**Background**

We run conversation and activity sessions in care homes and day centres, and build the equipment for them in our own small workshop. Our hosts want a wheeled conversational companion robot: a friendly little car with a face. It drives up to people who sit in a circle, listens, answers aloud and shows an expression. We need 20 a year.

**Goals**

- Hold a conversation at 2 m in an ordinary lounge. Speech is processed over the building's Wi-Fi.
- Face a person up to 80° to either side while the wheels stand still.
- Drive at 0.25 m/s, turn on the spot between chairs, and cross a carpet edge of 5 mm.
- Notice feet and furniture ahead and on both sides.
- Run for 2.5 hours on a charge, at an average of 7 W from a 7.4 V supply.
- Show a host who stands behind it that it is awake.

**Constraints**

- It travels in a padded case with 300 × 175 × 260 mm inside (length, width, height), ready to run.
- Mass: 1.5 kg at most, because hosts carry several.
- People will pick it up by the part that carries the face, and twist that part by hand. Neither may break it.
- One switch, easy to reach, must cut the drive.
- It charges overnight from the 12 V adapters that we already own, which have 5.5 × 2.1 mm plugs.
- Any lithium battery must be covered by a UN 38.3 transport test.
- Dry indoor use, on level floors.
- Parts and bought-in work should cost no more than €450 a robot. One-off costs have to be recovered within the first 20.
- Our own staff assemble and repair it with hand tools.

# The design

**What the floor asks of the wheels**

I size the drive at the brief's limit of 1.5 kg, which puts 1.5 × 9.81 / 4 = 3.7 N on each wheel. The carpet edge decides the layout. Two driven wheels and a ball castor would be cheaper and would turn more easily. But a 16 mm ball, about all that fits under a low chassis, meets a 5 mm edge at 68° from the vertical. It needs 3.7 × tan 68° = 9 N to climb. Two small gearmotors stalled at 0.08 N m on 66 mm wheels push with only 2 × 0.08 / 0.033 = 4.8 N.

With four driven 66 mm wheels, the front pair climbs while the rear pair pushes. That takes 3.7 × 17.5 / 1.85 = 35 N mm, or 0.035 N m a wheel. A steered front axle would climb too, but can't turn on the spot. So I take four driven wheels and steer by running the two sides at different speeds.

The price is scrubbing in turns. With a 115 mm wheelbase, a 130 mm track and a friction of 0.7, each wheel needs 3.7 × 0.7 × 0.66 × 0.033 = 0.056 N m. The 0.66 is half the wheelbase over the distance from the centre to a wheel. The motors give 0.08 N m at the 1 A limit of their bridges, and an estimated 0.07 from a flat pack. They stand only 0.02 N m for long, so turns must be short.

Speed is no problem: 0.25 m/s is 72 rpm, and the motors run at 200 unloaded.

The €450 decides the drive units. Metal gearmotors cost several times as much as the common plastic 48:1 ones, and I need four. The plastic units have plain bearings that will wear, so just two screws hold each one to its plate.

**Chassis**

The gearmotors lie lengthwise, cans toward the middle. Each reaches 53 mm back from its axle, so a pair takes 106 of the 115 mm wheelbase. The motor wires gather in the middle of the plate and rise through a slot in the upper one. The outer wheel faces are 156 mm apart.

Two 3 mm acrylic plates, 30 mm apart on six brass pillars, carry everything. They are laser-cut, which needs no tooling. A pair of T-shaped tabs clamps each gearbox to the lower plate with two M3 screws. The tabs hang the chassis from the drives, and acrylic would crack at their inner corners, so they are acetal.

A 20-slot disc on each inner shaft end runs through an optical switch under the upper plate. One slot is 10 mm of travel, and a wheel that stops counting ends the move.

**Energy and boards**

One 18650 cell of 2.6 Ah holds under 10 Wh, or 1.4 hours at 7 W. Two in series hold 7.4 × 2.6 = 19.2 Wh, or 2.7 hours. I buy them as a sleeved pack with its own protection board, because a transport test on a pack of our own would cost more than 20 robots can carry. The pack lies in a walled tray under a padded bar.

One main board of 72 × 100 mm carries charger, motor bridges, converters, Wi-Fi controller and amplifier. Separate hobby modules would save the layout work but bring a bundle of loose wires. Here each duty has its own connector series, so on this board only the two like leads of the wheel sensors can be swapped. The charging socket takes the 12 V adapters, and the bridges sleep while one is plugged in. A rocker switch in the rear deck cuts the supply to the drives.

**A shell that also holds things**

The body must look like a car and carry three ultrasonic rangers, a speaker, the neck bearing, a servo, the switch and the charging socket. A moulding tool can't be recovered over 20 pieces. A thermoformed skin would be cheap, but every seat and boss would have to be glued in. Nylon powder printing gives the skin and the inside fittings in one piece. The wall is 1.8 mm, and the outside is sanded and painted.

The rangers snap into clips, one in the nose and one in each flank. The 40 mm, 3 W speaker sounds through slots in the rear deck. A blue lamp on the same deck tells a host behind the robot that it is awake.

Four posts stand on the upper plate and take M3 screws from below, through 8 mm driver holes in the lower plate. Two tapered pegs lead the shell on.

**A head that people will grab**

The simplest neck is a head screwed onto a servo. It loses, because a lift by the head would hang the robot on the servo's spline, and the head's lead would have to wind round the outside.

Instead, a hollow 25 mm spigot under the head turns in a tube of the shell, on two lands that span 37.5 mm. An acetal washer takes the head's weight. A gear screwed under the spigot has a 33 mm flange, which can't pass the 25.4 mm bore and so takes the lift. At 1.5 kg and three times gravity that is about 45 N, or 15 N for each of three screws if they share it evenly.

The servo stands behind the neck and drives through 22 to 20 teeth. A lug on the neck gear meets stops on the shell at 92°, where the servo has used 92 × 20 / 22 = 84 of its 90°. A twist of 1 N m against a stop is 57 N at the lug's 17.5 mm radius. It ends in the shell, not in the servo, though on the way to the stop the hand drives the servo backward.

Turning the head takes little. I estimate it at 155 g. The washer drags with 1.5 N × 0.3 × 0.0144 m = 0.006 N m, and a start at 20 rad/s² needs about 0.155 × 0.045² × 20 = 0.006 more. The drive gives 0.05 N m for long and 0.15 at its peak.

The head's one lead runs down the 12 mm bore on the axis, where it only twists. I leave out tilt: it would add a second servo and bearing for a motion that nobody asked for.

The face is a bare 2.8 inch colour panel behind smoked, bowed acrylic. A 5 inch panel would read better, but its glass is about 26 mm taller. That would bring the robot to 258 mm and leave only 2 mm in the case, too little for the padding to give. The microphone listens through a port in the chin, away from the speaker.

**Putting it together**

Drives go on the lower plate first, then two steel bars, the pillars and the loaded upper plate. The shell is fitted out by itself, neck and head included. Its leads are tied into one loom with a free loop, so the shell can lie beside the chassis while its two plugs go in. Then it drops on its pegs and takes four screws. The wheels push on last. Service runs the same way back: four screws open the body, and four more open the head.

**Check against the brief**

- Size: met, at 268 × 156 × 232 mm over nose rings, wheels and head, in 300 × 175 × 260.
- Mass: estimated at 1.45 kg against 1.5; to be weighed. The pieces come to 1.19 kg and the steel named below to 0.2, and I allow 0.06 for leads, board components and paint. The missing low sensors must fit into the 0.05 that is left.
- Facing people: met, with 90° in use to each side against 80°.
- Speed: met. At the 0.02 N m that they stand for long, the motors run at about 200 × (1 − 0.02 / 0.08) = 150 rpm, or 0.52 m/s against 0.25.
- Turning on the spot: to be tested. At 1.5 kg and with a flat pack, the torque suffices up to a friction of 0.07 / (3.7 × 0.66 × 0.033) = 0.87, and some floors may grip harder; those call for a slower gear ratio. Long turns overheat the motors: 0.056 N m heats them (0.056 / 0.02)² = 7.8 times as much as they stand for long, so the controller rests them seven times as long as a turn took.
- Carpet edge: 0.035 N m needed against 0.07; to be tested on real carpet.
- Obstacles: missed for feet at the sides; the rest is to be tested. One ranger looks ahead and one to each side, but the side ones lie 86 mm up and may miss a flat shoe. A small infrared distance sensor must join each of them just above the floor, at the price of two more leads, and be tried on dark shoes. Its type, a seat from which it sees out under the sill, and its socket on the main board have to be worked out. Nothing looks backward, so the controller never reverses the robot: it stops with room to turn on the spot and leaves nose first.
- Running time: 2.7 hours against 2.5 by calculation, from a new pack. Once ageing has taken 9% it falls short, so 18650 cells of higher capacity must be chosen. The 7 W average is to be tested.
- Conversation at 2 m over the building's Wi-Fi: to be tested, and so is the face as seen from a chair, since the head can't tilt. If it reads badly, the panel must lean back.
- Awake lamp and charging plug: met. The lamp faces up where a standing host sees it, and the socket fits 5.5 × 2.1 mm.
- Stop switch: to be tested. It cuts the drives, and lies in the rear deck beside the speaker, where it meets a hand from above; in the tail it would be only 75 mm above the floor. The recess is about 6 mm deep and keeps knocks off the rocker. At about 120 mm it still makes a host bend, so whether that is easy enough is to be tested. If it isn't, the switch must move higher.
- Overnight charging: met with 2.6 Ah / 1 A = 2.6 hours and a slower end, provided that the adapters give 8.4 × 1 / 12 = 0.7 A plus losses. Their rating and polarity are to be asked of the buyer.
- Dry, level floors: met; nothing is sealed against water.
- Hand tools: met, if a soldering iron counts; the soldered wires and thread inserts need one, and the plugs' contacts a crimping tool.
- Lifting and twisting by the head: to be tested, the servo's gears included; if they strip, they need a slipping clutch. The 2 mm high flat that takes a twist into the neck gear has to be worked out first.
- UN 38.3: to be confirmed with the pack's supplier.
- Cost: not costed. Parts and bought-in work have to be priced against €450, and the one-off costs, such as the board's layout, spread over 20 robots. The plastic gearmotors, laser-cut plates and tool-free shell serve it.

One trade-off and one hazard remain. The gears' 0.35 mm of backlash lets the head wag by 0.35 / 15 = 1.3°. The robot is also tall for its wheelbase: even with its weight midway between the axles, a push of about 12.3 × 57.5 / 232 = 3.0 N at the top of the head would start to tip it without ballast. Anyone who lunges after it from a chair could fall, so two steel bars of 25 × 8 × 62 mm, bought sawn and drilled, lie along the middle of the lower plate. With their screws they weigh 0.2 kg, and 0.3 would break the mass limit. It now takes 14.2 × 57.5 / 232 = 3.5 N, which a leaning hand exceeds. So this stays open, and pats on the head must show how far the wheelbase has to grow too. That would make the wheels scrub harder in turns, at 150 mm by 0.76 / 0.66 = 1.15 times, and so call for gearmotors of a slower ratio; 200 rpm against 72 leaves room for them.

The model that follows doesn't have the low sensors. They must be there before a robot meets its first resident.

design.py (build123d, millimetres) builds the pieces and their assembly, and ends with product, the parts list, where each made piece names the folder of its shop programs. Its other words: bodies: what moves as one, the first standing still; joins: how the copies of a body hold; joints: a tree, each at 0 in the pose drawn; stops: copies that meet at the end of a range; couples: gears, screws, belts and cables; rolls: how it runs on the floor; cables: drawn only; order: each copy with the way it comes from, and how far; show: about six seconds of the product at work; along: threaded on before the wire is fixed; yearly: how many are made in a year; spec: the ratings, loads, sizes and flows of such a product; drives: what moves each axis. Part 1 of 3:

FILE: design.py
"""A four-wheeled talking companion robot with a car body and a turning screen head.

The nose points to -y, the robot's left flank to +x, and the origin lies on the floor midway between the axles.
"""

import math
from bisect import bisect
from collections import namedtuple
from functools import cache
from itertools import accumulate

from build123d import *


UP = (Align.CENTER, Align.CENTER, Align.MIN)
DOWN = (Align.CENTER, Align.CENTER, Align.MAX)
SIDES = (1, -1)  # left, right
ENDS = (-1, 1)  # front, rear
CORNERS = [(side, end) for end in ENDS for side in SIDES]

# Screws
M2_CLEAR, M3_CLEAR = 2.4, 3.4
TINY_PILOT = 1.6  # 2 mm thread-forming screw
SMALL_PILOT, SMALL_CLEAR = 1.7, 2.5  # 2.2 mm thread-forming screw
LARGE_PILOT = 2.3  # 2.9 mm thread-forming screw
LARGE_BOSS, SMALL_HEAD_BORE = 6, 4.8
INSERT_D, INSERT_L = 4, 6  # M3 heat-set insert
PLAY = 0.3  # a side, round printed and laser-cut seats
LEAD_IN = 0.4
GRIP = 0.02  # a side, in push fits

# Wheels and gearmotors
WHEEL_D, WHEEL_W, RIM_D = 66, 26, 51
WHEELBASE, TRACK = 115, 130
AXLE_Y, AXLE_Z, WHEEL_FACE_X = WHEELBASE / 2, WHEEL_D / 2, (TRACK + WHEEL_W) / 2
SPOKES, SPOKE_ANGLE = 5, -10
TREAD_BLOCKS, TREAD_DEPTH = 20, 0.8
GEARBOX_W, GEARBOX_T = 22.5, 18.8  # TT gearmotor
SHAFT_D, SHAFT_FLATS, SHAFT_OUT = 5.4, 3.7, 9  # TT output shaft
MOTOR_BOLT_BACK, MOTOR_BOLT_PITCH = 20.5, 17.5  # TT fixing holes
MOTOR_TAG_BACK, MOTOR_TAG_PITCH = 48.5, 11.6
GEARBOX_OUT_X = 46
GEARBOX_IN_X = GEARBOX_OUT_X - GEARBOX_T
DISC_D, DISC_T, DISC_SLOTS = 25, 3, 20  # encoder disc
DISC_X = GEARBOX_IN_X - SHAFT_OUT + DISC_T / 2  # a flat face presses it on until it meets the shaft's end

# Chassis plates
PLATE_T = 3
PLATE_TOP = AXLE_Z - GEARBOX_W / 2
PLATE_Z = PLATE_TOP - PLATE_T
WAIST_X = GEARBOX_OUT_X + PLATE_T
PLATE_END_Y, PLATE_TIP, PLATE_SHOULDER, PLATE_BULGE = 133, (75, 99), (45, 126), (63, 116.5)
WING_X, WING_W = 73, 36
PLATE_R = 2
WING_HOLE = (68, 8)
RIM_HOLES = [(7, 128), (46, 120), (60, 112.5)]
END_SLOT_Y, END_SLOT_L, SLOT_W = 120, 60, 3.5
SLANT_SLOT = ((37, 116), (64, 104.5))
BIG_HOLE_D, BIG_HOLE_Y = 19, 100
TIE_SLOT_XS, TIE_SLOT_Y, TIE_SLOT_L = (17, 24, 31), 95, 8
SPARE_HOLES = [(0, 4), (0, 30), (0, 57.5), (10, 57.5), (0, 76)]
CROSS_LONG, CROSS_SHORT = (5, 22), (12, 6)  # clears the encoder disc
TAB_W, TAB_TOP, TAB_HEAD_W, TAB_HEAD_H = 10, 13.5, 16, 2.5  # T-tab; its top is measured from the axle
TAB_Y = AXLE_Y - MOTOR_BOLT_BACK
NUT_RELIEF = (10, 13)  # takes a spanner
BALLAST_W, BALLAST_L, BALLAST_T, BALLAST_YS = 25, 62, 8, (30, 76)  # a steel bar at each end; its screws use the plate's spare holes
PILLAR_L = 30
PILLARS = [*[(side * 43, end * 102) for side, end in CORNERS], *[(side * 57, 0) for side in SIDES]]
DECK_Z = PLATE_TOP + PILLAR_L
DECK_TOP = DECK_Z + PLATE_T
DECK_FRONT, DECK_REAR, DECK_WING_X, DECK_WING_W, DECK_R = -107, 110, 63, 26, 4  # upper plate
MOTOR_SLOT, SENSOR_SLOT = (5, 26, 6), (26, 8, 8)  # x, length, width: the motors' and the forks' leads rise here
DECK_VENT_YS = (-85, -35, 85)
DRIVER_HOLE_D = 8  # lets the shell's screws and their driver through the lower plate

# What the upper plate carries
SPACER_L, PCB_T = 6, 1.6
PCB_Z = DECK_TOP + SPACER_L
PCB_TOP = PCB_Z + PCB_T
BOARD_R, BOARD_HOLE_D = 3, 3.2
MAIN_W, MAIN_L, MAIN_Y = 72, 100, -56
MAIN_HOLES = [(side * 32, y) for y in (-27, 46) for side in SIDES]
PACK_L, PACK_W, PACK_T, PACK_Y = 68, 37.5, 19, 36  # two 18650 cells and their protection board in one sleeve
TRAY_WALL, TRAY_FLOOR, TRAY_H, TRAY_PLAY = 2, 1.5, 16, 0.5
TRAY_EARS, TRAY_EAR_D, TRAY_EAR_T = (81, 26), 9, 2.5
BAR_W, BAR_L, BAR_PITCH, BAR_BOSS = 20, 60, 50, 9  # keeps the pack in its tray
PAD_L, PAD_T, PAD_GAP = 30, 3, 2.1  # the foam that is squeezed between bar and pack
BAR_Z = TRAY_FLOOR + PACK_T + PAD_GAP
FORK_BOARD_W, FORK_BOARD_L, FORK_HOLES, FORK_SOCKET_Y = 56, 19, [(side * 8.5, 5) for side in SIDES], -6  # one under the deck at each axle
FORK_L, FORK_W, FORK_H, FORK_GAP, FORK_FLOOR = 13, 6, 10.8, 5, 2.6  # ITR9608 slotted optical switch

# Keyed sockets: JST GH, PHD, XH and VH and Molex Micro-Fit
Series = namedtuple("Series", "name amps pitch rows margin width height top")  # margin: beyond the end pins; top: with the plug in
SERIES = {
    "GH": Series("JST GH", 1, 1.25, 1, 2.25, 4.25, 4.05, 7.3),
    "PHD": Series("JST PHD", 3, 2, 2, 1.95, 5, 6, 8.8),
    "XH": Series("JST XH", 3, 2.5, 1, 2.45, 5.75, 7, 9.6),
    "VH": Series("JST VH", 10, 3.96, 1, 2.4, 8, 9, 13),
    "MF": Series("Molex Micro-Fit 3.0", 8, 3, 2, 3.3, 7.4, 9.9, 17.6),
}
HOUSING_OFFSET, POWER_PIN_HOLE = 0.55, 1.7  # a VH socket's middle lies beside its pins
SOCKETS = {  # on the main board: series, pins, x, y, turn; each duty has a series of its own, so that no plug fits another's socket
    "battery": ("VH", 3, -8, 44.5, 0), "tail": ("MF", 4, -22, 44.5, 0), "motors": ("XH", 8, 15, 46, 0), "loom": ("PHD", 30, -31, -4, 90),
    "front forks": ("GH", 4, 31, 30, 90), "rear forks": ("GH", 4, 31, 18, 90),
}

# Body shell
WALL = 1.8
BODY_X, BODY_Y, BODY_MID_Z, BODY_TOP, BODY_FOOT = 75, 131, 40, 122, 15
BODY_ROWS = [  # they steer the skin: y, half width, height of the shoulder, height of the crown, lean of the flank, size of the shoulder
    (-132.5, 12, 48, 52, 2, 6),
    (-132.4, 30, 62, 68, 2, 8),
    (-130, 49, 76, 82, 3, 11),
    (-120, 70, 80, 94, 3, 12),
    (-106, 75, 94, 104, 3, 12),
    (-80, 75, 106, 113, 3, 12),
    (-45, 75, 109, 119, 3, 12),
    (0, 75, 112, 122, 3, 12),
    (50, 75, 113, 122, 4, 10),
    (90, 75, 113, 122, 5, 6),
    (112, 71, 116, 122, 3, 5),
    (126, 62, 117, 122, 3, 5),
    (130, 42, 118, 122, 3, 5),
    (130.5, 29, 114, 117, 3, 5),
]
TAIL_Y = BODY_ROWS[-1][0]
SKIRT_TUCK = 3
ARCHES = [(-60.5, 40, 41.5), (58, 46, 37.5)]  # y, z, radius
HEM_ZS = (26.5, 32, 42)  # lower edge of nose, sill and tail
HEM_RS, LIP_R = (7, 5, 3.5), 1.2
FLARE, FLARE_FLAT, FLARE_WIDE = 2.5, 3, 13
BUMPER, BUMPER_Y, BUMPER_Z, BUMPER_BLEND = 2, 96, 74, 10  # the tail's lower part stands out
LINER_X, LIP_X, LINER_STEP = 52, 70, 1.2  # a wheel well's liner, which stands back behind the arch's lip
WELL_X, WELL_Z = WAIST_X - WALL, DECK_TOP + 0.5  # the wall that shuts a rear wheel's well off from the pack
CREASE, CREASE_H, CREASE_W = ((-112, 30), (-43, 51)), 1.2, 6  # the bonnet's raised panel: y and x of two points on its edge
CHIN_NOTCH = (44, 31, 2.5)  # width below, width above, height
CABIN_ROWS = [  # z, half width, front, rear
    (108, 62, -37, 78),
    (117, 57, -26, 68),
    (126, 54, -14, 60),
    (134, 51, -4, 53),
    (136, 49, 0, 50),
    (136.5, 43, 6, 44),
]
CABIN_BOW, ROOF_FALL, CABIN_BLEND = 1.5, 0.09, 8
COCKPIT_W, COCKPIT_Y, COCKPIT_Z, COCKPIT_R = 55, -7, 123.5, 2  # the niche in the windscreen, in which the neck stands
LAMP_AT, LAMP_TURN = (53, -121), 24
LAMP_ROWS = [  # they steer a headlamp's hollow: along it, lower and upper edge, and how far its floor stands out at each
    (-22, 69.5, 74, 4, 2),
    (-21, 68.5, 75, -1, -1.5),
    (-16, 67.5, 77.5, -1, -1.5),
    (-8, 67, 80, 0, -0.5),
    (2, 67.5, 82.5, 0.5, -1),
    (12, 68.5, 84.5, -0.5, -2.5),
    (18, 73, 85, -3.5, -5.5),
    (21, 80, 85.5, -6, -7.5),
    (22, 82.5, 85.5, -1, -2),
]
FOG_FLOOR, FOG_END_X, FOG_Z, FOG_H, FOG_R = ((41, -131), (57, -124), (71, -113.5)), 13.5, 43.5, 11.5, 3.5
FOG_AT, FOG_TURN = (57, -125), 26
GRILLE_L, GRILLE_H, GRILLE_T, GRILLE_Y, GRILLE_Z = 71, 19.5, 1.5, -130.3, 43
RECESS_L, RECESS_W, RECESS_Y, RECESS_Z = 88, 24, 93, 114.5  # in the rear deck; it keeps knocks off the rocker
SOUND_SLOTS, SOUND_SLOT_PITCH, SOUND_SLOT_L, SOUND_SLOT_W = 7, 4, 14, 2
SPEAKER_Z, SPEAKER_HOLES, SPEAKER_FLANGE, SPEAKER_GASKET, SPEAKER_OPEN, SPEAKER_D = 108, 33, 0.8, 2, 36, 40
LENS_AT, LENS_TILT = (58, 92, 115.2), 15
LENS_D, LENS_H, LENS_STEM_D, LENS_STEM_L, LENS_BORE, LENS_BORE_L = 7.5, 1.5, 5.5, 6, 3.1, 4.5
LENS_EDGE_R, DRILL_POINT = 0.8, 118
NICHE_W, NICHE_H, NICHE_DEEP, NICHE_R, NICHE_Z = 30, 30, 6, 4, 75  # in the tail, round the charging socket
SWITCH_X, SWITCH_CUT = 28, (13, 19.2)  # rocker switch, between the speaker and a post
JACK_X, JACK_HOLE = 0, 8.2  # 5.5 x 2.1 charging socket
POST_X, POST_Y, POST_D, POST_ROOT_D, POST_ROOT_Z, POST_WEB_Z = 42, 88, 9, 11, 88, 73
PEG_Y, PEG_D, PEG_TIP_D, PEG_L, PEG_TAPER, PEG_PLAY, PEG_TOP = 78, 8, 1.5, 13, 7, 0.25, 70  # two pegs lead the shell on to its screw holes
LOOM_X, LOOM_Z, LOOM_H, LOOM_TIE_YS = 32, 100, 9, (45, -14)  # the shell's leads, tied in one bundle
CROSSING_AT, CROSSING_H = (10, -27, 101), 2.4  # where the nose's and the right ranger's leads are tied
HANGER_W, HANGER_EYE, TIE_W, TIE_T = 8, 3, 2.5, 1  # a hanger under the roof, the height of its eye, and the tie through it

# Ultrasonic rangers and their rings
CAN_D, CAN_H, CAN_PLAY, RANGER_H, RANGER_HOLE_IN = 16, 12, 0.4, 20, 2
FRONT_PITCH, FRONT_BOARD_L = 20, 40
SIDE_PITCH, SIDE_BOARD_L = 26, 45  # HC-SR04
SIDE_Y, SIDE_Z, SIDE_SEAT_X, SIDE_BOARD_X = -9, 85.5, 72.5, 64  # the right flank mirrors the left
RING_BORE, RING_LAND, RING_BEVEL, RING_LEAD_IN = 16.4, 0.2, 0.5, 0.3
RINGS = {"nose": (18, 3, 14), "small": (20.5, 4, RING_BORE), "large": (24.5, 4, 19.5)}  # diameter, height, mouth
RING_SEATS = {"nose": 2, "small": 2, "large": 2}  # length of the bore that fits the can
FRONT_BOARD_Y = GRILLE_Y - GRILLE_T - RING_SEATS["nose"] + CAN_PLAY + CAN_H
DAMPER_T, DAMPER_BORE = 1.5, 15.6  # black rubber, stretched over the can in the large ring
RING_FLOOR, STUD_W = 1.5, 4  # the wall behind a side ring, and the four stepped studs that a board's corners lie in
CLIP_W, CLIP_T, CLIP_PLAY, CLIP_BARB, CLIP_NOSE = 8, 1, 0.15, 0.6, 2  # a clip at each end of a board
HEADER_PITCH, HEADER_Y, HEADER_Z, HEADER_PIN, HEADER_REACH = 2.54, -8.5, -5.4, 0.64, 7.5  # a ranger's own angled header
KK_W, KK_T, KK_L, KK_RAMP = 10.7, 4.8, 12.8, 1  # Molex KK 254 housing; turned over, its ramp strikes a rib of the shell

# Neck
NECK_W, NECK_L, NECK_TOP, NECK_R, NECK_EDGE_R, NECK_ROOF = 42, 39, 143, 2, 1.2, 4.5  # its top is level, so that the collar turns on it
WASHER_D, WASHER_T, WASHER_SEAT = 32, 1, 0.5
SPIGOT_D, SPIGOT_PLAY, SPIGOT_LAND, SPIGOT_WAIST, END_FLOAT = 25, 0.2, 12, 24, 0.5  # it bears on a land at each end
GUIDE_D, GUIDE_Z, GUIDE_RIB_Z = 30, 105, 124  # the tube under the neck that the spigot turns in
MODULE, PRESSURE_ANGLE, BACKLASH, NECK_TEETH, SERVO_TEETH = 1.5, 20, 0.35, 20, 22
GEAR_Z, NECK_GEAR_T, SERVO_GEAR_T, FLANGE_D, TOOTH_CHAMFER = 96, 6, 5, 33, 0.8
FLANGE_TOP = GUIDE_Z - END_FLOAT
SPIGOT_Z, SPIGOT_FLAT, GEAR_PLAY = FLANGE_TOP - 2, 10.5, 0.15  # the spigot's flatted end in the neck gear
GEAR_SCREW_R, GEAR_SEAT_T = 9.5, 3.5
PAN = 92  # to each side, where the lug meets its stop, well inside the servo's own travel; the controller keeps to 90
LUG_ANGLE, LUG_R, LUG_TOP, STOP_T = 24, 19.5, 109, 4
COLLAR_W, COLLAR_L, COLLAR_TOP, COLLAR_R = 30, 28, 150.5, 1.5
COLLAR_Z = NECK_TOP - WASHER_SEAT + WASHER_T
STEM_W, STEM_TOP, STEM_SCREW_X, STEM_SCREW_Z = 18, 164, 6, 160.5
CABLE_WAY_D, HEAD_LEAD_D = 12, 3.4  # the head's lead twists on the axis; its GH plug passes end first
TIE_POST, TIE_Z = (7, 1.5, 6), STEM_TOP + 2.35  # the head's lead is tied to it
SERVO_Y, SERVO_Z = MODULE * (NECK_TEETH + SERVO_TEETH) / 2, 114  # 13 g micro servo; it hangs by its ears, output down
SERVO_L, SERVO_W, SERVO_MID_X, SERVO_HOLE_XS = 22.8, 12.2, -5.3, (8.6, -19.2)
SERVO_EAR_T, SERVO_COLLAR_TOP, SPLINE_D, SPLINE_H = 2.5, 10.8, 4.8, 3
CRADLE_L, CRADLE_T, CRADLE_REACH, CRADLE_H = 35, 2, 3, 7.5  # the wall that sets the gears' distance, and the two bosses on it
HORN_TOP, HORN_T, HORN_REACH, HORN_W, HORN_HOLE_X = 15, 1.5, 10.5, 7.2, 8  # from the servo's ears; its arms are cut back to this reach

# Head; heights are measured from the middle of the face
FACE_Z = 183
HEAD_X, HEAD_MID_Y, HEAD_Y, HEAD_MID_Z, HEAD_H = 45, 5, 49, 6, 42
HEAD_ROWS = [  # they steer the skin: y, half width, bottom, top, fullness
    (-44.5, 8, -24, 24, 4),
    (-42.5, 26, -30, 28, 4.6),
    (-39, 46, -35, 33, 4.3),
    (-22, 46.5, -37, 46, 3.4),
    (5, 45, -35, 50, 3.2),
    (32, 43.5, -30, 47, 3.6),
    (47, 35, -27, 43, 3.4),
    (54, 26, -20, 30, 2.9),
    (55, 10, -5, 15, 2.4),
]
WINDOW_W, WINDOW_H, WINDOW_EDGE_R, WINDOW_CORNER_R = 75, 53.5, 260, 10
WINDOW_Y, WINDOW_BOW_R, WINDOW_T, REBATE_R = -41, 200, 1.5, 0.6
EAR_Y, EAR_Z, EAR_X, EAR_D, EAR_FOOT_D, EAR_FOOT_X, EAR_EDGE_R, EAR_BLEND = 11.5, 7.5, 49.5, 41, 48, 36, 1, 3
SEAM_Y, LIP_L, LIP_T = 37, 2.5, 1.4  # the rear cover
COVER_SCREWS = [(side * x, z) for x, z in ((18, -20.5), (14, 37)) for side in SIDES]
COVER_BOSS_L, COVER_SEAT_T, COVER_TUBE_D = 10, 4, 7.5
MASK_Y, CUSHION_T, CUSHION_GAP = -35, 1, 0.7  # the mask's back, and the foam that is squeezed between it and the glass
PANEL_W, PANEL_H, PANEL_T, PANEL_Y = 69.2, 50, 2.5, MASK_Y + CUSHION_GAP  # bare 2.8 inch panel
PANEL_X = 2.9  # its driver's ledge lies on the left, so the glass is shifted to bring the lit area into the middle
FLEX_W, FLEX_T, FLEX_LIFT, FLEX_LOOP = 9.5, 0.2, 0.9, 1.8  # the panel's 18-way flex, folded round that edge
FLEX_SOCKET_X, FLEX_SOCKET, FLEX_GRIP = -9, (5.6, 12.1, 2), 3  # Hirose FH12
DRIVER_W, DRIVER_H = 56, 44
HEAD_SOCKETS = {"neck": ("GH", 10, 0, 14, 0), "microphone": ("GH", 6, 8, -12, 180)}
CLAMP_Y = PANEL_Y + PANEL_T + PCB_T
CLAMP_T, CLAMP_SEAT_T, CLAMP_SCREW, CLAMP_BAR, CLAMP_REACH = 7, 2, (20, 29), 8, -16
MASK_OPEN, MASK_BEVEL = (59, 44.5), (9, 3)  # round the lit area of 57.6 x 43.2
EYE_W, EYE_H, EYE_X, EYE_Z, SMILE_W, SMILE_Z, PIXEL = 13.5, 16.2, 20.5, 5.5, 18, -15.5, 0.9  # on the flat display, 6 behind the bowed face
SLEEVE_T = 3  # round the neck piece's stem
MIC_AT, MIC_D, MIC_SEAT_Z, MIC_PORT, GASKET_BORE, GASKET_T = (-26, -14), 14, -29, 6, 7, 1


def at(origin, z_dir=(0, 0, 1), x_dir=None):
    """A place whose z axis points along z_dir."""
    return Plane(origin, x_dir=x_dir or ((0, 1, 0) if z_dir[0] else (1, 0, 0)), z_dir=z_dir).location


def upright(origin, turn):
    """An upright plane that looks forward, turned toward the left flank."""
    c, s = math.cos(math.radians(turn)), math.sin(math.radians(turn))
    return Plane(origin, x_dir=(c, s, 0), z_dir=(s, -c, 0))


def ease(t):
    """A soft step from 0 to 1."""
    t = min(max(t, 0), 1)
    return t * t * (3 - 2 * t)


def steered(rows, count):
    """So many rows along the smooth curve (a cubic B-spline) that the given rows steer."""
    spans = len(rows) - 3
    knots = [0, 0, 0, *range(spans + 1), spans, spans, spans]
    out = []
    for i in range(count):
        t = i * spans / (count - 1)
        k = min(int(t), spans - 1)
        near = list(rows[k:k + 4])
        for level in (1, 2, 3):
            for j in range(3, level - 1, -1):
                f = (t - knots[k + j]) / (knots[k + j + 4 - level] - knots[k + j])
                near[j] = [a + f * (b - a) for a, b in zip(near[j - 1], near[j])]
        out.append(near[3])
    return out


def evenly(rows, count):
    """The same at even steps, so that a loft through them doesn't bulge."""
    fine = steered(rows, 600)
    run = [0, *accumulate(math.dist(a[:4], b[:4]) for a, b in zip(fine, fine[1:]))]
    out = []
    for s in (run[-1] * i / (count - 1) for i in range(count - 1)):
        k = bisect(run, s) - 1
        out.append([a + (s - run[k]) / (run[k + 1] - run[k]) * (b - a) for a, b in zip(fine[k], fine[k + 1])])
    return [*out, fine[-1]]


def loop(points, rounds=0):
    """A closed spline through the points, after their corners have been cut so many times."""
    for _ in range(rounds):
        points = [tuple(p + f * (q - p) for p, q in zip(a, b)) for a, b in zip(points, points[1:] + points[:1]) for f in (0.25, 0.75)]
    return Wire([Edge.make_spline(points, periodic=True, parameters=list(range(len(points) + 1)))])


def new_edges_on(builder, face_count=1):
    """The edges that the last feature left on the builder's largest curved faces."""
    skin = builder.faces().filter_by(GeomType.BSPLINE).sort_by(SortBy.AREA)[-face_count:].edges()
    return [edge for edge in builder.edges(Select.NEW) if edge in skin]


# ---- Body shell

def body_section(half, shoulder, crown, lean, edge, count):
    """Half of a cross-section, from the skirt up the flank and over the shoulder to the crown."""
    k, rise, flank = half / BODY_X, crown - shoulder, shoulder - BODY_FOOT
    return steered([
        (half - SKIRT_TUCK * k, BODY_FOOT), *[(half, BODY_FOOT + f * flank) for f in (0.2, 0.4, 0.58)], (half - 0.1 * lean * k, BODY_FOOT + 0.73 * flank),
        (half - 0.6 * lean * k, shoulder - edge), (half - (lean + 0.2 * edge) * k, shoulder), (half - (lean + 1.3 * edge) * k, shoulder + 0.035 * edge * rise),
        *[(f * half, crown - drop * rise) for f, drop in ((0.62, 0.35), (0.5, 0.21), (0.38, 0.11), (0.2, 0.015), (0, 0))]], count)


def styled(x, y, z):
    """A point of the plain skin, moved out by the arches' flares and the bumper, and up by the bonnet's panel."""
    gap = min(math.hypot(y - arch_y, max(z - arch_z, 0)) - r for arch_y, arch_z, r in ARCHES)
    flare = FLARE * (1 - ease((gap - FLARE_FLAT) / (FLARE_WIDE - FLARE_FLAT))) * ease((x - LINER_X) / (BODY_X - LINER_X))
    flare = max(flare, BUMPER * ease((y - BUMPER_Y) / BUMPER_BLEND) * ease((BUMPER_Z - z) / BUMPER_BLEND) * x / BODY_X)
    (y0, x0), (y1, x1) = CREASE
    along = (y - y0) / (y1 - y0)
    panel = CREASE_H * ease((x0 + (x1 - x0) * along - x) / CREASE_W + 0.5) * ease(3 * along + 0.5) * ease(3.8 - 3 * along)
    return x + flare, y, z + panel * ease(z / BODY_MID_Z - 1)


def body_skin(wall=0):
    """The car's body as one loft; with a wall, the room inside it."""
    sections = []
    for y, *sizes in evenly(BODY_ROWS, 40 if wall else 84):
        if wall:
            points = [(x * (1 - wall / BODY_X), y * (1 - wall / BODY_Y), z - wall * (z - BODY_MID_Z) / (BODY_TOP - BODY_MID_Z)) for x, z in body_section(*sizes, 21)]
        else:
            points = [styled(x, y, z) for x, z in body_section(*sizes, 35)]
        points += [(-x, y, z) for x, y, z in points[-2::-1]]
        sections.append(Wire([Edge.make_spline(points, parameters=list(range(len(points)))), Edge.make_line(points[-1], points[0])]))
    return Solid.make_loft(sections)


def cabin(wall=0):
    """The hump round the neck: windscreen, side windows and a roof that falls toward the tail."""
    sections = []
    for z, half, front, rear in steered(CABIN_ROWS, 12):
        z, half, front, rear = z - wall, half - wall, front + wall / 2, rear - wall
        fall = ROOF_FALL * (z - CABIN_ROWS[0][0]) / (CABIN_ROWS[-1][0] - CABIN_ROWS[0][0])
        side = [(0, front - CABIN_BOW), (half / 2, front - 0.75 * CABIN_BOW), (half - 9, front), (half - 3, front + 1), (half - 1.5, front + 7), (half + 1, (front + rear) / 2), (half - 2, rear - 14), (half - 6, rear - 2), (0.6 * half, rear + 1), (0, rear + CABIN_BOW)]
        sections.append(loop([(x, y, z - fall * y) for x, y in side + [(-x, y) for x, y in side[-2:0:-1]]], 2))
    return Solid.make_loft(sections)


def lamp_scoops(grow=0):
    """The two headlamp hollows; grown, what backs them inside."""
    plane, sections = upright((*LAMP_AT, 0), LAMP_TURN), []
    for u, low, high, deep, shallow in evenly(LAMP_ROWS, 24):
        back = grow * (1 + max(u / LAMP_ROWS[-1][0], 0) ** 3)  # deeper at the outer end, where the floor runs steeply in, so that the wall stays full
        u, low, high, deep, shallow = u * (1 + grow / LAMP_ROWS[-1][0]), low - grow, high + grow, deep - back, shallow - back
        trough = [(high + 2, shallow + 9), (high + 0.5, shallow + 2), (high - 0.5, shallow), (0.3 * low + 0.7 * high, 0.3 * deep + 0.7 * shallow), (low + 1, deep), (low - 1, deep + 9)]
        sections.append(loop([tuple(plane.from_local_coords((u, z, out))) for z, out in trough], 2))
    scoop = Solid.make_loft(sections)
    return [scoop, scoop.mirror(Plane.YZ)]


def fog_recesses(grow=0):
    """The shallow panels under the lamps, which fade out toward the grille."""
    with BuildPart(mode=Mode.PRIVATE) as recess:
        with BuildSketch(upright((*FOG_AT, FOG_Z), FOG_TURN)):
            with Locations((FOG_END_X + grow, 0)):
                RectangleRounded(2.4 * FOG_END_X + grow, FOG_H + 2 * grow, FOG_R + grow, align=(Align.MAX, Align.CENTER))
        extrude(amount=FOG_H, both=True)
        floor = Edge.make_three_point_arc(*FOG_FLOOR)
        with Locations(floor.arc_center):
            Cylinder(floor.radius - grow, BODY_TOP, align=UP, rotation=(0, 0, 90), mode=Mode.SUBTRACT)
    return [recess.part, recess.part.mirror(Plane.YZ)]


def arch_outlines(grow=0):
    with BuildSketch(mode=Mode.PRIVATE) as arches:
        for y, z, r in ARCHES:
            with Locations((y, z)):
                Circle(r + grow)
                Rectangle(2 * (r + grow), z, align=(Align.CENTER, Align.MAX))
    return arches.sketch


def stairs(heights):
    """What lies under three heights: before, between and behind the arches."""
    steps = (-2 * BODY_Y, ARCHES[0][0], ARCHES[1][0], 2 * BODY_Y)
    with BuildSketch(mode=Mode.PRIVATE) as below:
        for start, stop, z in zip(steps, steps[1:], heights):
            with Locations((start, 0)):
                Rectangle(stop - start, z, align=Align.MIN)
    return below.sketch


def below_hem():
    """What lies under the shell's lower edge, seen from the side."""
    with BuildSketch(mode=Mode.PRIVATE) as below:
        add([arch_outlines(), stairs(HEM_ZS)])
        for z, r in zip(HEM_ZS, HEM_RS):
            fillet([v for v in below.vertices() if abs(v.X) < BODY_Y and round(v.Y, 2) == z], r)
    return below.sketch


FRONT_RANGER = at((0, FRONT_BOARD_Y, GRILLE_Z), (0, -1, 0), (-1, 0, 0))  # header up
SIDE_RANGERS = [at((side * SIDE_BOARD_X, SIDE_Y, SIDE_Z), (side, 0, 0), (0, side, 0)) for side in SIDES]
RANGERS = [(FRONT_RANGER, FRONT_BOARD_L), *[(place, SIDE_BOARD_L) for place in SIDE_RANGERS]]
SIDE_RINGS = {name: [at((side * SIDE_SEAT_X, SIDE_Y + end * SIDE_PITCH / 2, SIDE_Z), (side, 0, 0)) for side in SIDES] for name, end in (("small", -1), ("large", 1))}
CLIPS = [place * Rot(0, 0, turn) * Pos(length / 2 + CLIP_PLAY, 0, -PCB_T - CLIP_PLAY) for place, length in RANGERS for turn in (0, 180)]
POSTS = [(side * POST_X, end * POST_Y) for side, end in CORNERS]
PEGS = [(-end * POST_X, end * PEG_Y) for end in ENDS]
SPEAKER_SCREWS = [(side * SPEAKER_HOLES / 2, RECESS_Y + end * SPEAKER_HOLES / 2) for side, end in CORNERS]
SERVO_SCREWS = [(x, SERVO_Y) for x in SERVO_HOLE_XS]
GEAR_SCREWS = [(GEAR_SCREW_R * math.sin(math.radians(turn)), -GEAR_SCREW_R * math.cos(math.radians(turn))) for turn in (0, 120, 240)]
LOOM_HANGERS = [Pos(LOOM_X, y, LOOM_Z + LOOM_H / 2) for y in LOOM_TIE_YS]
CROSSING_HANGER = Pos(CROSSING_AT) * Pos(0, 0, CROSSING_H / 2) * Rot(0, 0, 90)
LENS = Location(LENS_AT, (0, LENS_TILT, 0))
GRILLE = at((0, GRILLE_Y, GRILLE_Z), (0, -1, 0))
NICHE = Plane((0, TAIL_Y - NICHE_DEEP, NICHE_Z), x_dir=(1, 0, 0), z_dir=(0, -1, 0))


def cockpit(grow=0):
    """The niche in the windscreen; grown, what backs it inside."""
    with BuildPart(mode=Mode.PRIVATE) as niche:
        with Locations((0, COCKPIT_Y + grow, COCKPIT_Z - grow)):
            Box(COCKPIT_W + 2 * grow, NECK_L, NECK_L, align=(Align.CENTER, Align.MAX, Align.MIN))
        fillet(niche.edges().filter_by(Axis.Z), COCKPIT_R + grow)
    return niche.part


def rear_well(grow):
    """The rear arch's outline above the deck."""
    y, z, r = ARCHES[1]
    with BuildSketch(mode=Mode.PRIVATE) as well:
        with Locations((y, z)):
            Circle(r + grow)
        Rectangle(2 * BODY_Y, 2 * WELL_Z, mode=Mode.SUBTRACT)
    return well.sketch


def ranger_barb():
    """A clip's end: a square catch on z = 0, and a slope that the board's edge pushes aside."""
    with BuildPart(mode=Mode.PRIVATE) as barb:
        with BuildSketch(Plane.XZ):
            Polygon((CLIP_T, 0), (-CLIP_PLAY - CLIP_BARB, 0), (-CLIP_PLAY - CLIP_BARB, -PLAY), (CLIP_PLAY, -CLIP_NOSE), (CLIP_T, -CLIP_NOSE), align=None)
        extrude(amount=CLIP_W / 2, both=True)
    return barb.part


def shell_peg():
    """A tapered peg beside a post, with the web that joins them; z = 0 is the deck's top, and the post lies at +y."""
    with BuildPart(mode=Mode.PRIVATE) as peg:
        with BuildSketch(Plane.XZ):
            Polygon((0, -PEG_L), (PEG_TIP_D / 2, -PEG_L), (PEG_D / 2, PEG_TAPER - PEG_L), (PEG_D / 2, PEG_TOP - DECK_TOP), (0, PEG_TOP - DECK_TOP), align=None)
        revolve(axis=Axis.Z)
        with Locations((0, 0, WELL_Z - DECK_TOP)):
            Box(PEG_D / 2, POST_Y - PEG_Y - POST_D / 3, PEG_TOP - WELL_Z, align=(Align.CENTER, Align.MIN, Align.MIN))
    return peg.part


def body_outside():
    with BuildPart(mode=Mode.PRIVATE) as body:
        add(body_skin())
        add(cabin())
        fillet(new_edges_on(body), CABIN_BLEND)
        with BuildSketch(Plane.YZ):
            add(below_hem())
        extrude(amount=2 * BODY_X, both=True, mode=Mode.SUBTRACT)
        fillet([edge for edge in body.edges(Select.NEW) if edge.geom_type != GeomType.LINE or abs(edge.center().Y) > BODY_Y - 2], LIP_R)
        with BuildSketch(Plane.YZ):
            add(arch_outlines(LINER_STEP))
        extrude(amount=LIP_X, both=True, mode=Mode.SUBTRACT)
        add(lamp_scoops(), mode=Mode.SUBTRACT)
        fillet(new_edges_on(body), LIP_R)
        add(fog_recesses(), mode=Mode.SUBTRACT)
        with BuildSketch(Plane.XY.offset(RECESS_Z)):
            with Locations((0, RECESS_Y)):
                SlotOverall(RECESS_L, RECESS_W)
        extrude(amount=RECESS_W, mode=Mode.SUBTRACT)
        fillet(new_edges_on(body), LIP_R)
        add(cockpit(), mode=Mode.SUBTRACT)
        fillet([edge for edge in body.edges(Select.NEW) if edge.center().Z > COCKPIT_Z + LIP_R], LIP_R)
        with BuildSketch(Plane.XY.offset(NECK_TOP)):
            RectangleRounded(NECK_W, NECK_L, NECK_R)
        extrude(amount=CABIN_ROWS[0][0] - NECK_TOP)
        fillet(body.faces().sort_by(Axis.Z)[-1].edges(), NECK_EDGE_R)
    return body.part


def body_room():
    """The room inside the shell; what is taken from it here becomes the shell's liners, pads and bosses"""
    with BuildPart(mode=Mode.PRIVATE) as room:
        add(body_skin(WALL))
        add(cabin(WALL))
        add(cockpit(WALL), mode=Mode.SUBTRACT)
        with BuildSketch(Plane.XY.offset(NECK_TOP - NECK_ROOF)):
            RectangleRounded(NECK_W - 2 * WALL, NECK_L - 2 * WALL, NECK_R / 2)
        extrude(amount=CABIN_ROWS[0][0] - NECK_TOP)
        # wheel-well liners
        with BuildSketch(Plane.YZ.offset(LINER_X), Plane.YZ.offset(-LINER_X - BODY_X)):
            add(arch_outlines(LINER_STEP + WALL))
            add(stairs([z + r / 2 for z, r in zip(HEM_ZS, HEM_RS)]), mode=Mode.SUBTRACT)
        extrude(amount=BODY_X, mode=Mode.SUBTRACT)
        with BuildSketch(Plane.YZ.offset(WELL_X), Plane.YZ.offset(-LINER_X)):
            add(rear_well(LINER_STEP + WALL))
        extrude(amount=LINER_X - WELL_X, mode=Mode.SUBTRACT)
        # walls behind the recesses and pads behind the rings
        add([*lamp_scoops(WALL), *fog_recesses(WALL)], mode=Mode.SUBTRACT)
        with BuildSketch(GRILLE * Pos(0, 0, -WALL)):
            SlotOverall(GRILLE_L + 2 * WALL, GRILLE_H + 2 * WALL)
        extrude(amount=CAN_H, mode=Mode.SUBTRACT)
        with BuildSketch(Plane.XY.offset(RECESS_Z - WALL)):
            with Locations((0, RECESS_Y)):
                SlotOverall(RECESS_L + 2 * WALL, RECESS_W + 2 * WALL)
        extrude(amount=RECESS_W, mode=Mode.SUBTRACT)
        with BuildSketch(NICHE.offset(WALL)):
            RectangleRounded(NICHE_W + 2 * WALL, NICHE_H + 2 * WALL, NICHE_R + WALL)
        extrude(amount=-2 * NICHE_DEEP, mode=Mode.SUBTRACT)
        for name, places in SIDE_RINGS.items():
            with Locations(*[place * Pos(0, 0, -RING_FLOOR) for place in places]):
                Cylinder(RINGS[name][0] / 2 + WALL, CAN_H, align=UP, mode=Mode.SUBTRACT)
        # the rangers' studs and clips, and the ribs that key their plugs
        with Locations(*[place * Pos(side * (length - STUD_W) / 2, end * RANGER_H / 2, -PCB_T) for place, length in RANGERS for side, end in CORNERS]):
            Box(STUD_W, STUD_W, 2 * CAN_H, align=UP, mode=Mode.SUBTRACT)
        with Locations(*CLIPS):
            Box(CLIP_T, CLIP_W, 2 * CAN_H, align=(Align.MIN, Align.CENTER, Align.MIN), mode=Mode.SUBTRACT)
        with Locations(*[place * Pos(0, -RANGER_H / 2 - KK_L / 2, HEADER_Z + KK_T / 2 + PLAY) for place, length in RANGERS]):
            Box(WALL, KK_L / 2, 2 * CAN_H, align=UP, mode=Mode.SUBTRACT)
        # bosses for the lamp and the speaker
        with Locations(LENS * Pos(0, 0, 1 - LENS_STEM_L)):
            Cylinder(LENS_D / 2 + WALL, 2 * LENS_STEM_L, align=UP, mode=Mode.SUBTRACT)
        with BuildSketch(Plane.XY.offset(SPEAKER_Z + SPEAKER_GASKET)):
            with Locations((0, RECESS_Y)):
                Circle(SPEAKER_D / 2)
                Circle(SPEAKER_OPEN / 2, mode=Mode.SUBTRACT)
        extrude(amount=RECESS_W, mode=Mode.SUBTRACT)
        with Locations(*[(x, y, SPEAKER_Z + SPEAKER_FLANGE) for x, y in SPEAKER_SCREWS]):
            Cylinder(LARGE_BOSS / 2, RECESS_W, align=UP, mode=Mode.SUBTRACT)
        # the neck's guide tube with its ribs, the servo's wall, the hangers and the posts' roots
        with Locations((0, 0, GUIDE_Z)):
            Cylinder(GUIDE_D / 2, NECK_TOP - GUIDE_Z, align=UP, mode=Mode.SUBTRACT)
        with Locations((0, 0, GUIDE_RIB_Z)):
            Box(NECK_W - WALL, WALL, NECK_TOP - GUIDE_RIB_Z, align=UP, mode=Mode.SUBTRACT)
            Box(WALL, NECK_L - WALL, NECK_TOP - GUIDE_RIB_Z, align=UP, mode=Mode.SUBTRACT)
        with BuildSketch(Plane.XY.offset(SERVO_Z)):
            with Locations((SERVO_MID_X, SERVO_Y - SERVO_W / 2)):
                Rectangle(CRADLE_L, CRADLE_T, align=(Align.CENTER, Align.MAX))
            Rectangle(2 * CRADLE_T, SERVO_Y - SERVO_W / 2, align=(Align.CENTER, Align.MIN))
        extrude(amount=NECK_TOP - SERVO_Z, mode=Mode.SUBTRACT)
        with Locations(*LOOM_HANGERS, CROSSING_HANGER):
            Box(HANGER_W, HANGER_W, NECK_TOP - LOOM_Z, align=UP, mode=Mode.SUBTRACT)
        with Locations(*[(x, y, POST_ROOT_Z) for x, y in POSTS]):
            Cylinder(POST_ROOT_D / 2, BODY_TOP - POST_ROOT_Z, align=UP, mode=Mode.SUBTRACT)
        with Locations(*[(x + math.copysign(BODY_X / 2, x), y, POST_WEB_Z) for x, y in POSTS]):
            Box(BODY_X, WALL, POST_ROOT_Z - POST_WEB_Z + 1, align=UP, mode=Mode.SUBTRACT)
    return room.part


def make_body_shell():
    with BuildPart() as shell:
        add(body_outside())
        add(body_room(), mode=Mode.SUBTRACT)
        with BuildSketch(Plane.YZ.offset(WELL_X), Plane.YZ.offset(-WAIST_X)):
            add(rear_well(LINER_STEP + WALL / 2))
        extrude(amount=WALL)
        # nose: notch, grille recess and the cans' holes
        with BuildSketch(Plane.XZ.offset(BODY_Y - CAN_H)):
            low, high, rise = CHIN_NOTCH
            Polygon((low - high / 2, HEM_ZS[0] - rise), (high / 2, HEM_ZS[0] + rise), (-high / 2, HEM_ZS[0] + rise), (high / 2 - low, HEM_ZS[0] - rise), align=None)
        extrude(amount=2 * CAN_H, mode=Mode.SUBTRACT)
        with BuildSketch(GRILLE):
            SlotOverall(GRILLE_L + 2 * PLAY, GRILLE_H + 2 * PLAY)
        extrude(amount=CAN_H, mode=Mode.SUBTRACT)
        with Locations(*[GRILLE * Pos(side * FRONT_PITCH / 2, 0) for side in SIDES], *SIDE_RINGS["small"], *SIDE_RINGS["large"]):
            Cylinder(CAN_D / 2 + CAN_PLAY, CAN_H, mode=Mode.SUBTRACT)
        # flanks: the rings' seats
        for name, places in SIDE_RINGS.items():
            with Locations(*places):
                Cylinder(RINGS[name][0] / 2 + PLAY, CAN_H, align=UP, mode=Mode.SUBTRACT)
        # the steps in the rangers' studs, and the clips' barbs
        for place, length in RANGERS:
            with Locations(place):
                Box(length + CLIP_PLAY, RANGER_H + 2 * CLIP_PLAY, 2 * PCB_T, align=DOWN, mode=Mode.SUBTRACT)
        with Locations(*CLIPS):
            add(ranger_barb())
        # rear deck: lamp seat, sound slots, the switch's hole and the speaker's screws
        with Locations(LENS):
            Cylinder(LENS_D / 2 + PLAY, LENS_D, align=UP, mode=Mode.SUBTRACT)
            Cylinder(LENS_STEM_D / 2 + PLAY, LENS_STEM_L, align=DOWN, mode=Mode.SUBTRACT)
        with BuildSketch(Plane.XY.offset(RECESS_Z)):
            with Locations((0, RECESS_Y)):
                with GridLocations(SOUND_SLOT_PITCH, 0, SOUND_SLOTS, 1):
                    SlotOverall(SOUND_SLOT_L, SOUND_SLOT_W, rotation=90)
                with Locations((SWITCH_X, 0)):
                    Rectangle(*SWITCH_CUT)
        extrude(amount=-WALL, mode=Mode.SUBTRACT)
        with Locations(*[(x, y, SPEAKER_Z) for x, y in SPEAKER_SCREWS]):
            Cylinder(LARGE_PILOT / 2, 7.5, align=UP, mode=Mode.SUBTRACT)
        # tail: the niche with the charging socket
        with BuildSketch(NICHE):
            RectangleRounded(NICHE_W, NICHE_H, NICHE_R)
        extrude(amount=-2 * NICHE_DEEP, mode=Mode.SUBTRACT)
        with BuildSketch(NICHE):
            with Locations((JACK_X, 0)):
                Circle(JACK_HOLE / 2)
        extrude(amount=2 * WALL, mode=Mode.SUBTRACT)
        # neck: the two stops for the gear's lug, the servo's bosses, the spigot's bore and the thrust washer's seat
        with BuildSketch(Plane.XY.offset(GUIDE_Z)):
            for side, behind in zip(SIDES, (Align.MIN, Align.MAX)):
                with PolarLocations(GUIDE_D / 2 - 1, 1, side * (PAN + LUG_ANGLE / 2) - 90):
                    Rectangle(LUG_R - GUIDE_D / 2 + 1, STOP_T, align=(Align.MIN, behind))
        extrude(amount=2 * (LUG_TOP - GUIDE_Z))
        with BuildSketch(Plane.XY.offset(SERVO_Z)):
            with Locations((SERVO_MID_X, SERVO_Y - SERVO_W / 2)):
                Rectangle(CRADLE_L, SERVO_W / 2 + CRADLE_REACH, align=(Align.CENTER, Align.MIN))
                Rectangle(SERVO_L + 2 * PLAY, 2 * SERVO_W, mode=Mode.SUBTRACT)
            with Locations(*SERVO_SCREWS):
                Circle(TINY_PILOT / 2, mode=Mode.SUBTRACT)
        extrude(amount=CRADLE_H)
        with Locations((0, 0, NECK_TOP)):
            CounterBoreHole(SPIGOT_D / 2 + SPIGOT_PLAY, WASHER_D / 2 + PLAY, WASHER_SEAT, NECK_TOP - GUIDE_Z)
        with Locations((0, 0, NECK_TOP - WASHER_SEAT)):
            Cone(SPIGOT_D / 2 + SPIGOT_PLAY, SPIGOT_D / 2 + SPIGOT_PLAY + LEAD_IN, LEAD_IN, align=DOWN, mode=Mode.SUBTRACT)
        # the hangers' eyes
        with Locations(*[place * Pos(0, 0, HANGER_EYE) for place in (*LOOM_HANGERS, CROSSING_HANGER)]):
            Box(HANGER_W, TIE_W + 2 * PLAY, TIE_T + 2 * PLAY, align=UP, mode=Mode.SUBTRACT)
        # posts that stand on the upper plate, and the pegs that enter it
        with Locations(*[(x, y, DECK_TOP) for x, y in POSTS]):
            Cylinder(POST_D / 2, POST_ROOT_Z - DECK_TOP + 1, align=UP)
            Cylinder(INSERT_D / 2, INSERT_L + 2, align=UP, mode=Mode.SUBTRACT)
            Cone(INSERT_D / 2 + LEAD_IN, INSERT_D / 2, LEAD_IN, align=UP, mode=Mode.SUBTRACT)
        with Locations(*[Location((x, y, DECK_TOP), (0, 0, 180 * (y < 0))) for x, y in PEGS]):
            add(shell_peg())
    return shell.part


# ---- Head

def head_outline(row, wall=0):
    y, half, low, high, n = row
    points = []
    for angle in range(-90, 270, 9):
        c, s = math.cos(math.radians(angle)), math.sin(math.radians(angle))
        r = (abs(c) ** n + abs(s) ** n) ** (-1 / n)
        x, z = half * r * c, (low + high) / 2 + (high - low) / 2 * r * s
        points.append((x * (1 - wall / HEAD_X), y - (y - HEAD_MID_Y) * wall / HEAD_Y, z - (z - HEAD_MID_Z) * wall / HEAD_H))
    return loop(points)


@cache
def head_skin(wall=0):
    """The head as one loft; with a wall, the room inside it."""
    return Solid.make_loft([head_outline(row, wall) for row in evenly(HEAD_ROWS, 30)])


def across_head(y):
    """A sketch plane square to the line of sight, whose normal points forward."""
    return Plane.XZ.offset(-y)


def window_outline(grow=0, width=WINDOW_W):
    """The face: four shallow arcs with round corners."""
    r = WINDOW_EDGE_R
    with BuildSketch(mode=Mode.PRIVATE) as outline:
        Rectangle(2 * width, 2 * WINDOW_H)
        for centre in [*[(side * (r - width / 2), 0) for side in SIDES], *[(0, side * (r - WINDOW_H / 2)) for side in SIDES]]:
            with Locations(centre):
                Circle(r + grow, mode=Mode.INTERSECT)
        corners = [v for v in outline.vertices() if min(abs(v.X), abs(v.Y)) > WINDOW_CORNER_R]
        fillet(corners, WINDOW_CORNER_R + grow)
    return outline.sketch


@cache
def head_outside():
    with BuildPart(mode=Mode.PRIVATE) as head:
        add(head_skin())
        for side in SIDES:
            with BuildPart() as ear:
                with Locations(at((side * EAR_FOOT_X, EAR_Y, EAR_Z), (side, 0, 0), (0, 0, -1))):
                    Cone(EAR_FOOT_D / 2, EAR_D / 2, EAR_X - EAR_FOOT_X, align=UP)
                fillet(ear.edges().filter_by(GeomType.CIRCLE).sort_by(SortBy.RADIUS)[0], EAR_EDGE_R)
            fillet(new_edges_on(head), EAR_BLEND)
    return head.part


@cache
def head_hollow():
    """The whole head with its wall, before it is parted."""
    with BuildPart(mode=Mode.PRIVATE) as room:
        add(head_skin(WALL))
        with Locations(at((0, EAR_Y, EAR_Z), (1, 0, 0))):
            Cylinder(EAR_D / 2 - WALL, 2 * (EAR_X - WALL))
        split(bisect_by=across_head(PANEL_Y + PANEL_T), keep=Keep.BOTTOM)
        # bosses for the display's clamp and for the cover
        with Locations(*[at((side * CLAMP_SCREW[0], CLAMP_Y, CLAMP_SCREW[1]), (0, -1, 0)) for side in SIDES]):
            Cylinder(LARGE_BOSS / 2, PANEL_T, align=UP, mode=Mode.SUBTRACT)
        with BuildSketch(across_head(SEAM_Y - LIP_L - PLAY)):
            for x, z in COVER_SCREWS:
                with Locations((x, z + math.copysign(LARGE_BOSS, z))):
                    SlotCenterToCenter(2 * LARGE_BOSS, LARGE_BOSS, rotation=90)
        extrude(amount=COVER_BOSS_L, mode=Mode.SUBTRACT)
        with Locations(*[at((x, SEAM_Y + PLAY, z), (0, 1, 0)) for x, z in COVER_SCREWS]):
            Cylinder(COVER_TUBE_D / 2, HEAD_Y, align=UP, mode=Mode.SUBTRACT)
        # floor over the neck piece, sleeve round its stem and the microphone's seat
        with Locations((0, 0, COLLAR_TOP - FACE_Z + WALL + PLAY)):
            Box(COLLAR_W + 2 * SLEEVE_T, COLLAR_L + 2 * SLEEVE_T, HEAD_H, align=DOWN, mode=Mode.SUBTRACT)
        with BuildSketch(Plane.XY.offset(STEM_TOP - FACE_Z)):
            RectangleRounded(STEM_W + 2 * SLEEVE_T, SPIGOT_D + 2 * SLEEVE_T, SLEEVE_T)
        extrude(amount=-HEAD_H, mode=Mode.SUBTRACT)
        with Locations((*MIC_AT, MIC_SEAT_Z)):
            Cylinder(MIC_D / 2 + 0.5, HEAD_H, align=DOWN, mode=Mode.SUBTRACT)
    with BuildPart(mode=Mode.PRIVATE) as head:
        add(head_outside())
        add(room.part, mode=Mode.SUBTRACT)
    return head.part

def make_head_shell():
    whole = head_hollow()
    with BuildPart() as shell:
        add(whole)
        split(bisect_by=across_head(SEAM_Y))
        # the face's rebate, and the display's pocket behind it
        with BuildSketch(across_head(MASK_Y)):
            add(window_outline(PLAY))
        extrude(amount=HEAD_Y, mode=Mode.SUBTRACT)
        fillet(new_edges_on(shell, 2), REBATE_R)
        with BuildSketch(across_head(MASK_Y)):
            with Locations((PANEL_X, 0)):
                RectangleRounded(PANEL_W + 2 * PLAY, PANEL_H + 2 * PLAY, 2 * PLAY)
                Rectangle(PANEL_W / 2 + FLEX_LOOP + PLAY, 2 * FLEX_W, align=(Align.MIN, Align.CENTER))  # room for the flex's fold
        extrude(amount=MASK_Y - CLAMP_Y, mode=Mode.SUBTRACT)
        # socket for the neck piece
        with BuildSketch(Plane.XY.offset(COLLAR_TOP - FACE_Z)):
            RectangleRounded(COLLAR_W + 2 * PLAY, COLLAR_L + 2 * PLAY, COLLAR_R)
        extrude(amount=-HEAD_H, mode=Mode.SUBTRACT)
        with BuildSketch(Plane.XY.offset(STEM_TOP - FACE_Z)):
            with Locations((0, -PLAY)):
                RectangleRounded(STEM_W + 2 * PLAY, SPIGOT_D + 2 * PLAY, COLLAR_R / 2)
        extrude(amount=COLLAR_TOP - STEM_TOP, mode=Mode.SUBTRACT)
        # screw holes and the microphone's port
        with Locations(*[at((side * STEM_SCREW_X, SPIGOT_D / 2, STEM_SCREW_Z - FACE_Z), (0, 1, 0)) for side in SIDES]):
            Cylinder(M3_CLEAR / 2, SLEEVE_T, align=UP, mode=Mode.SUBTRACT)
        with Locations(*[at((side * CLAMP_SCREW[0], CLAMP_Y, CLAMP_SCREW[1]), (0, -1, 0)) for side in SIDES]):
            Cylinder(SMALL_PILOT / 2, 5.2, align=UP, mode=Mode.SUBTRACT)
        with Locations(*[at((x, SEAM_Y - LIP_L - PLAY, z), (0, -1, 0)) for x, z in COVER_SCREWS]):
            Cylinder(SMALL_PILOT / 2, COVER_BOSS_L - 2, align=UP, mode=Mode.SUBTRACT)
        with Locations((*MIC_AT, MIC_SEAT_Z)):
            Cylinder(MIC_PORT / 2, HEAD_H, align=DOWN, mode=Mode.SUBTRACT)
    return shell.part


def make_head_cover():
    whole = head_hollow()
    mouth = min(steered(HEAD_ROWS, 600), key=lambda row: abs(row[0] - SEAM_Y - WALL))
    rims = [Face(head_outline(mouth, wall)) for wall in (WALL + 2 * PLAY, WALL + 2 * PLAY + LIP_T)]
    rims = [rim.translate((0, SEAM_Y - LIP_L - rim.center().Y, 0)) for rim in rims]
    with BuildPart() as cover:
        # the lip that enters the shell, and the screws' tubes
        extrude(rims[0], amount=3 * LIP_L, dir=(0, 1, 0))
        extrude(rims[1], amount=3 * LIP_L, dir=(0, 1, 0), mode=Mode.SUBTRACT)
        add(head_skin(WALL / 2), mode=Mode.INTERSECT)
        add(whole.split(across_head(SEAM_Y), Keep.BOTTOM))
        with Locations(*[at((x, SEAM_Y - LIP_L - PLAY, z), (0, 1, 0)) for x, z in COVER_SCREWS]):
            Cylinder(LARGE_BOSS / 2, 2 * LIP_L, align=UP)
            Cylinder(SMALL_CLEAR / 2, HEAD_Y, align=UP, mode=Mode.SUBTRACT)
            with Locations((0, 0, COVER_SEAT_T)):
                Cylinder(SMALL_HEAD_BORE / 2, HEAD_Y, align=UP, mode=Mode.SUBTRACT)
    return cover.part


def make_face_window():
    """Smoked acrylic, bent hot about an upright axis."""
    with BuildPart() as window:
        with BuildSketch():
            with Locations((0, WINDOW_Y + WINDOW_BOW_R)):
                Circle(WINDOW_BOW_R)
                Circle(WINDOW_BOW_R - WINDOW_T, mode=Mode.SUBTRACT)
        extrude(amount=WINDOW_H, both=True)
        with BuildSketch(across_head(0)):
            add(window_outline())
        extrude(amount=HEAD_Y, mode=Mode.INTERSECT)
    return window.part


def make_face_mask():
    """The black frame between the bowed window and the flat display"""
    with BuildPart() as mask:
        with BuildSketch(across_head(MASK_Y)):
            add(window_outline())
        extrude(amount=MASK_Y - WINDOW_Y)
        with Locations((0, WINDOW_Y + WINDOW_BOW_R)):
            Cylinder(WINDOW_BOW_R - WINDOW_T, 2 * WINDOW_H, mode=Mode.INTERSECT)
        with BuildSketch(across_head(MASK_Y)):
            RectangleRounded(*MASK_OPEN, 1)
        with BuildSketch(across_head(WINDOW_Y)):
            RectangleRounded(MASK_OPEN[0] + MASK_BEVEL[0], MASK_OPEN[1] + MASK_BEVEL[1], 3)
        loft(mode=Mode.SUBTRACT)
    return mask.part


def make_display_cushion():
    with BuildPart() as cushion:
        with BuildSketch():
            RectangleRounded(PANEL_W - 2 * PANEL_X, PANEL_H, 1)
            RectangleRounded(*MASK_OPEN, 1, mode=Mode.SUBTRACT)
        extrude(amount=CUSHION_T)
    return cushion.part


def make_display_clamp():
    x, z = CLAMP_SCREW
    with BuildPart() as clamp:
        with BuildSketch():
            with Locations((0, z)):
                Rectangle(2 * x, CLAMP_BAR)
            with Locations(*[(side * x, CLAMP_REACH) for side in SIDES]):
                Rectangle(CLAMP_BAR, z - CLAMP_REACH + CLAMP_BAR / 2, align=(Align.CENTER, Align.MIN))
            fillet(vertices(), CLAMP_BAR / 2 - 0.5)
            with Locations(*[(side * x, z) for side in SIDES]):
                Circle(SMALL_CLEAR / 2, mode=Mode.SUBTRACT)
        extrude(amount=CLAMP_T)
        with Locations(*[(side * x, z) for side in SIDES]):
            Cylinder(SMALL_HEAD_BORE / 2, CLAMP_T - CLAMP_SEAT_T, align=UP, mode=Mode.SUBTRACT)
        with Locations((0, 0, CLAMP_T)):  # its legs bridge the flex
            Box(PANEL_W, FLEX_W + CLAMP_BAR / 2, CLAMP_SEAT_T, align=DOWN, mode=Mode.SUBTRACT)
    return clamp.part


def make_display_board():
    with BuildPart() as board:
        with BuildSketch():
            RectangleRounded(DRIVER_W, DRIVER_H, BOARD_R)
        extrude(amount=PCB_T)
    return board.part


def make_microphone_gasket():
    with BuildPart() as gasket:
        Cylinder(MIC_D / 2, GASKET_T, align=UP)
        Hole(GASKET_BORE / 2)
    return gasket.part


# ---- Neck

def spigot_end(grow=0):
    """The flat at the back clocks the neck gear and takes its torque."""
    with BuildSketch(mode=Mode.PRIVATE) as end:
        Circle(SPIGOT_D / 2 + grow)
        with Locations((0, SPIGOT_FLAT + grow)):
            Rectangle(SPIGOT_D, SPIGOT_D, align=(Align.CENTER, Align.MIN), mode=Mode.SUBTRACT)
    return end.sketch


def make_neck_piece():
    """The dark piece under the head: a hollow spigot that turns in the neck, a collar on the thrust washer and a stem for the head."""
    r, waist = SPIGOT_D / 2, SPIGOT_WAIST / 2
    low, high = SPIGOT_Z + SPIGOT_LAND, COLLAR_Z - SPIGOT_LAND
    with BuildPart() as piece:
        with BuildSketch(Plane.XY.offset(COLLAR_Z)):
            RectangleRounded(COLLAR_W, COLLAR_L, COLLAR_R)
        extrude(amount=COLLAR_TOP - COLLAR_Z)
        with BuildSketch(Plane.XZ):
            Polygon((0, SPIGOT_Z), (r, SPIGOT_Z), (r, low), (waist, low + 1), (waist, high - 1), (r, high), (r, COLLAR_Z), (0, COLLAR_Z), align=None)
        revolve(axis=Axis.Z)
        with Locations((0, SPIGOT_FLAT, SPIGOT_Z)):
            Box(SPIGOT_D, SPIGOT_D, GUIDE_Z - SPIGOT_Z, align=(Align.CENTER, Align.MIN, Align.MIN), mode=Mode.SUBTRACT)
        with BuildSketch(Plane.XY.offset(COLLAR_TOP)):
            RectangleRounded(STEM_W, SPIGOT_D, COLLAR_R)
        extrude(amount=STEM_TOP - COLLAR_TOP)
        faces = piece.faces().sort_by(Axis.Z)
        chamfer(faces[0].edges() + faces[-1].edges(), LEAD_IN)
        with Locations((0, 0, STEM_TOP)):
            Hole(CABLE_WAY_D / 2)
        with Locations((0, -CABLE_WAY_D / 2 - PLAY, STEM_TOP)):
            Box(*TIE_POST, align=(Align.CENTER, Align.MAX, Align.MIN))
        with Locations(*[(x, y, SPIGOT_Z) for x, y in GEAR_SCREWS]):
            Cylinder(SMALL_PILOT / 2, 8, align=UP, mode=Mode.SUBTRACT)
        with Locations(*[at((side * STEM_SCREW_X, SPIGOT_D / 2, STEM_SCREW_Z), (0, -1, 0)) for side in SIDES]):
            Cylinder(LARGE_PILOT / 2, 7.5, align=UP, mode=Mode.SUBTRACT)
    return piece.part


def spur_gear(teeth, width):
    """Involute teeth on z = GEAR_Z, one of them on +x, with their ends chamfered to slide into mesh."""
    pitch = MODULE * teeth / 2
    base, root, tip = pitch * math.cos(math.radians(PRESSURE_ANGLE)), pitch - 1.25 * MODULE, pitch + MODULE

    def unrolled(r):
        angle = math.acos(min(base / r, 1))
        return math.tan(angle) - angle

    def flank(r, side):
        angle = (math.pi * MODULE - BACKLASH) / (4 * pitch) + unrolled(pitch) - unrolled(r)
        return r * math.cos(angle), side * r * math.sin(angle)

    with BuildSketch(mode=Mode.PRIVATE) as tooth:
        with BuildLine():
            for side in SIDES:
                Spline(*[flank(base + (tip + PLAY - base) * (k / 6) ** 2, side) for k in range(7)])
            Polyline(flank(base, 1), flank(root - 1, 1), flank(root - 1, -1), flank(base, -1))
            Line(flank(tip + PLAY, 1), flank(tip + PLAY, -1))
        make_face()
    with BuildPart(mode=Mode.PRIVATE) as gear:
        with Locations((0, 0, GEAR_Z)):
            Cylinder(tip, width, align=UP)
        chamfer(gear.edges().filter_by(GeomType.CIRCLE), TOOTH_CHAMFER)
        with BuildSketch(Plane.XY.offset(GEAR_Z - 1)) as outline:
            Circle(root)
            with PolarLocations(0, teeth):
                add(tooth.sketch)
            fillet([v for v in outline.vertices() if math.hypot(v.X, v.Y) < root + GRIP], 0.3 * MODULE)
        extrude(amount=width + 2, mode=Mode.INTERSECT)
    return gear.part
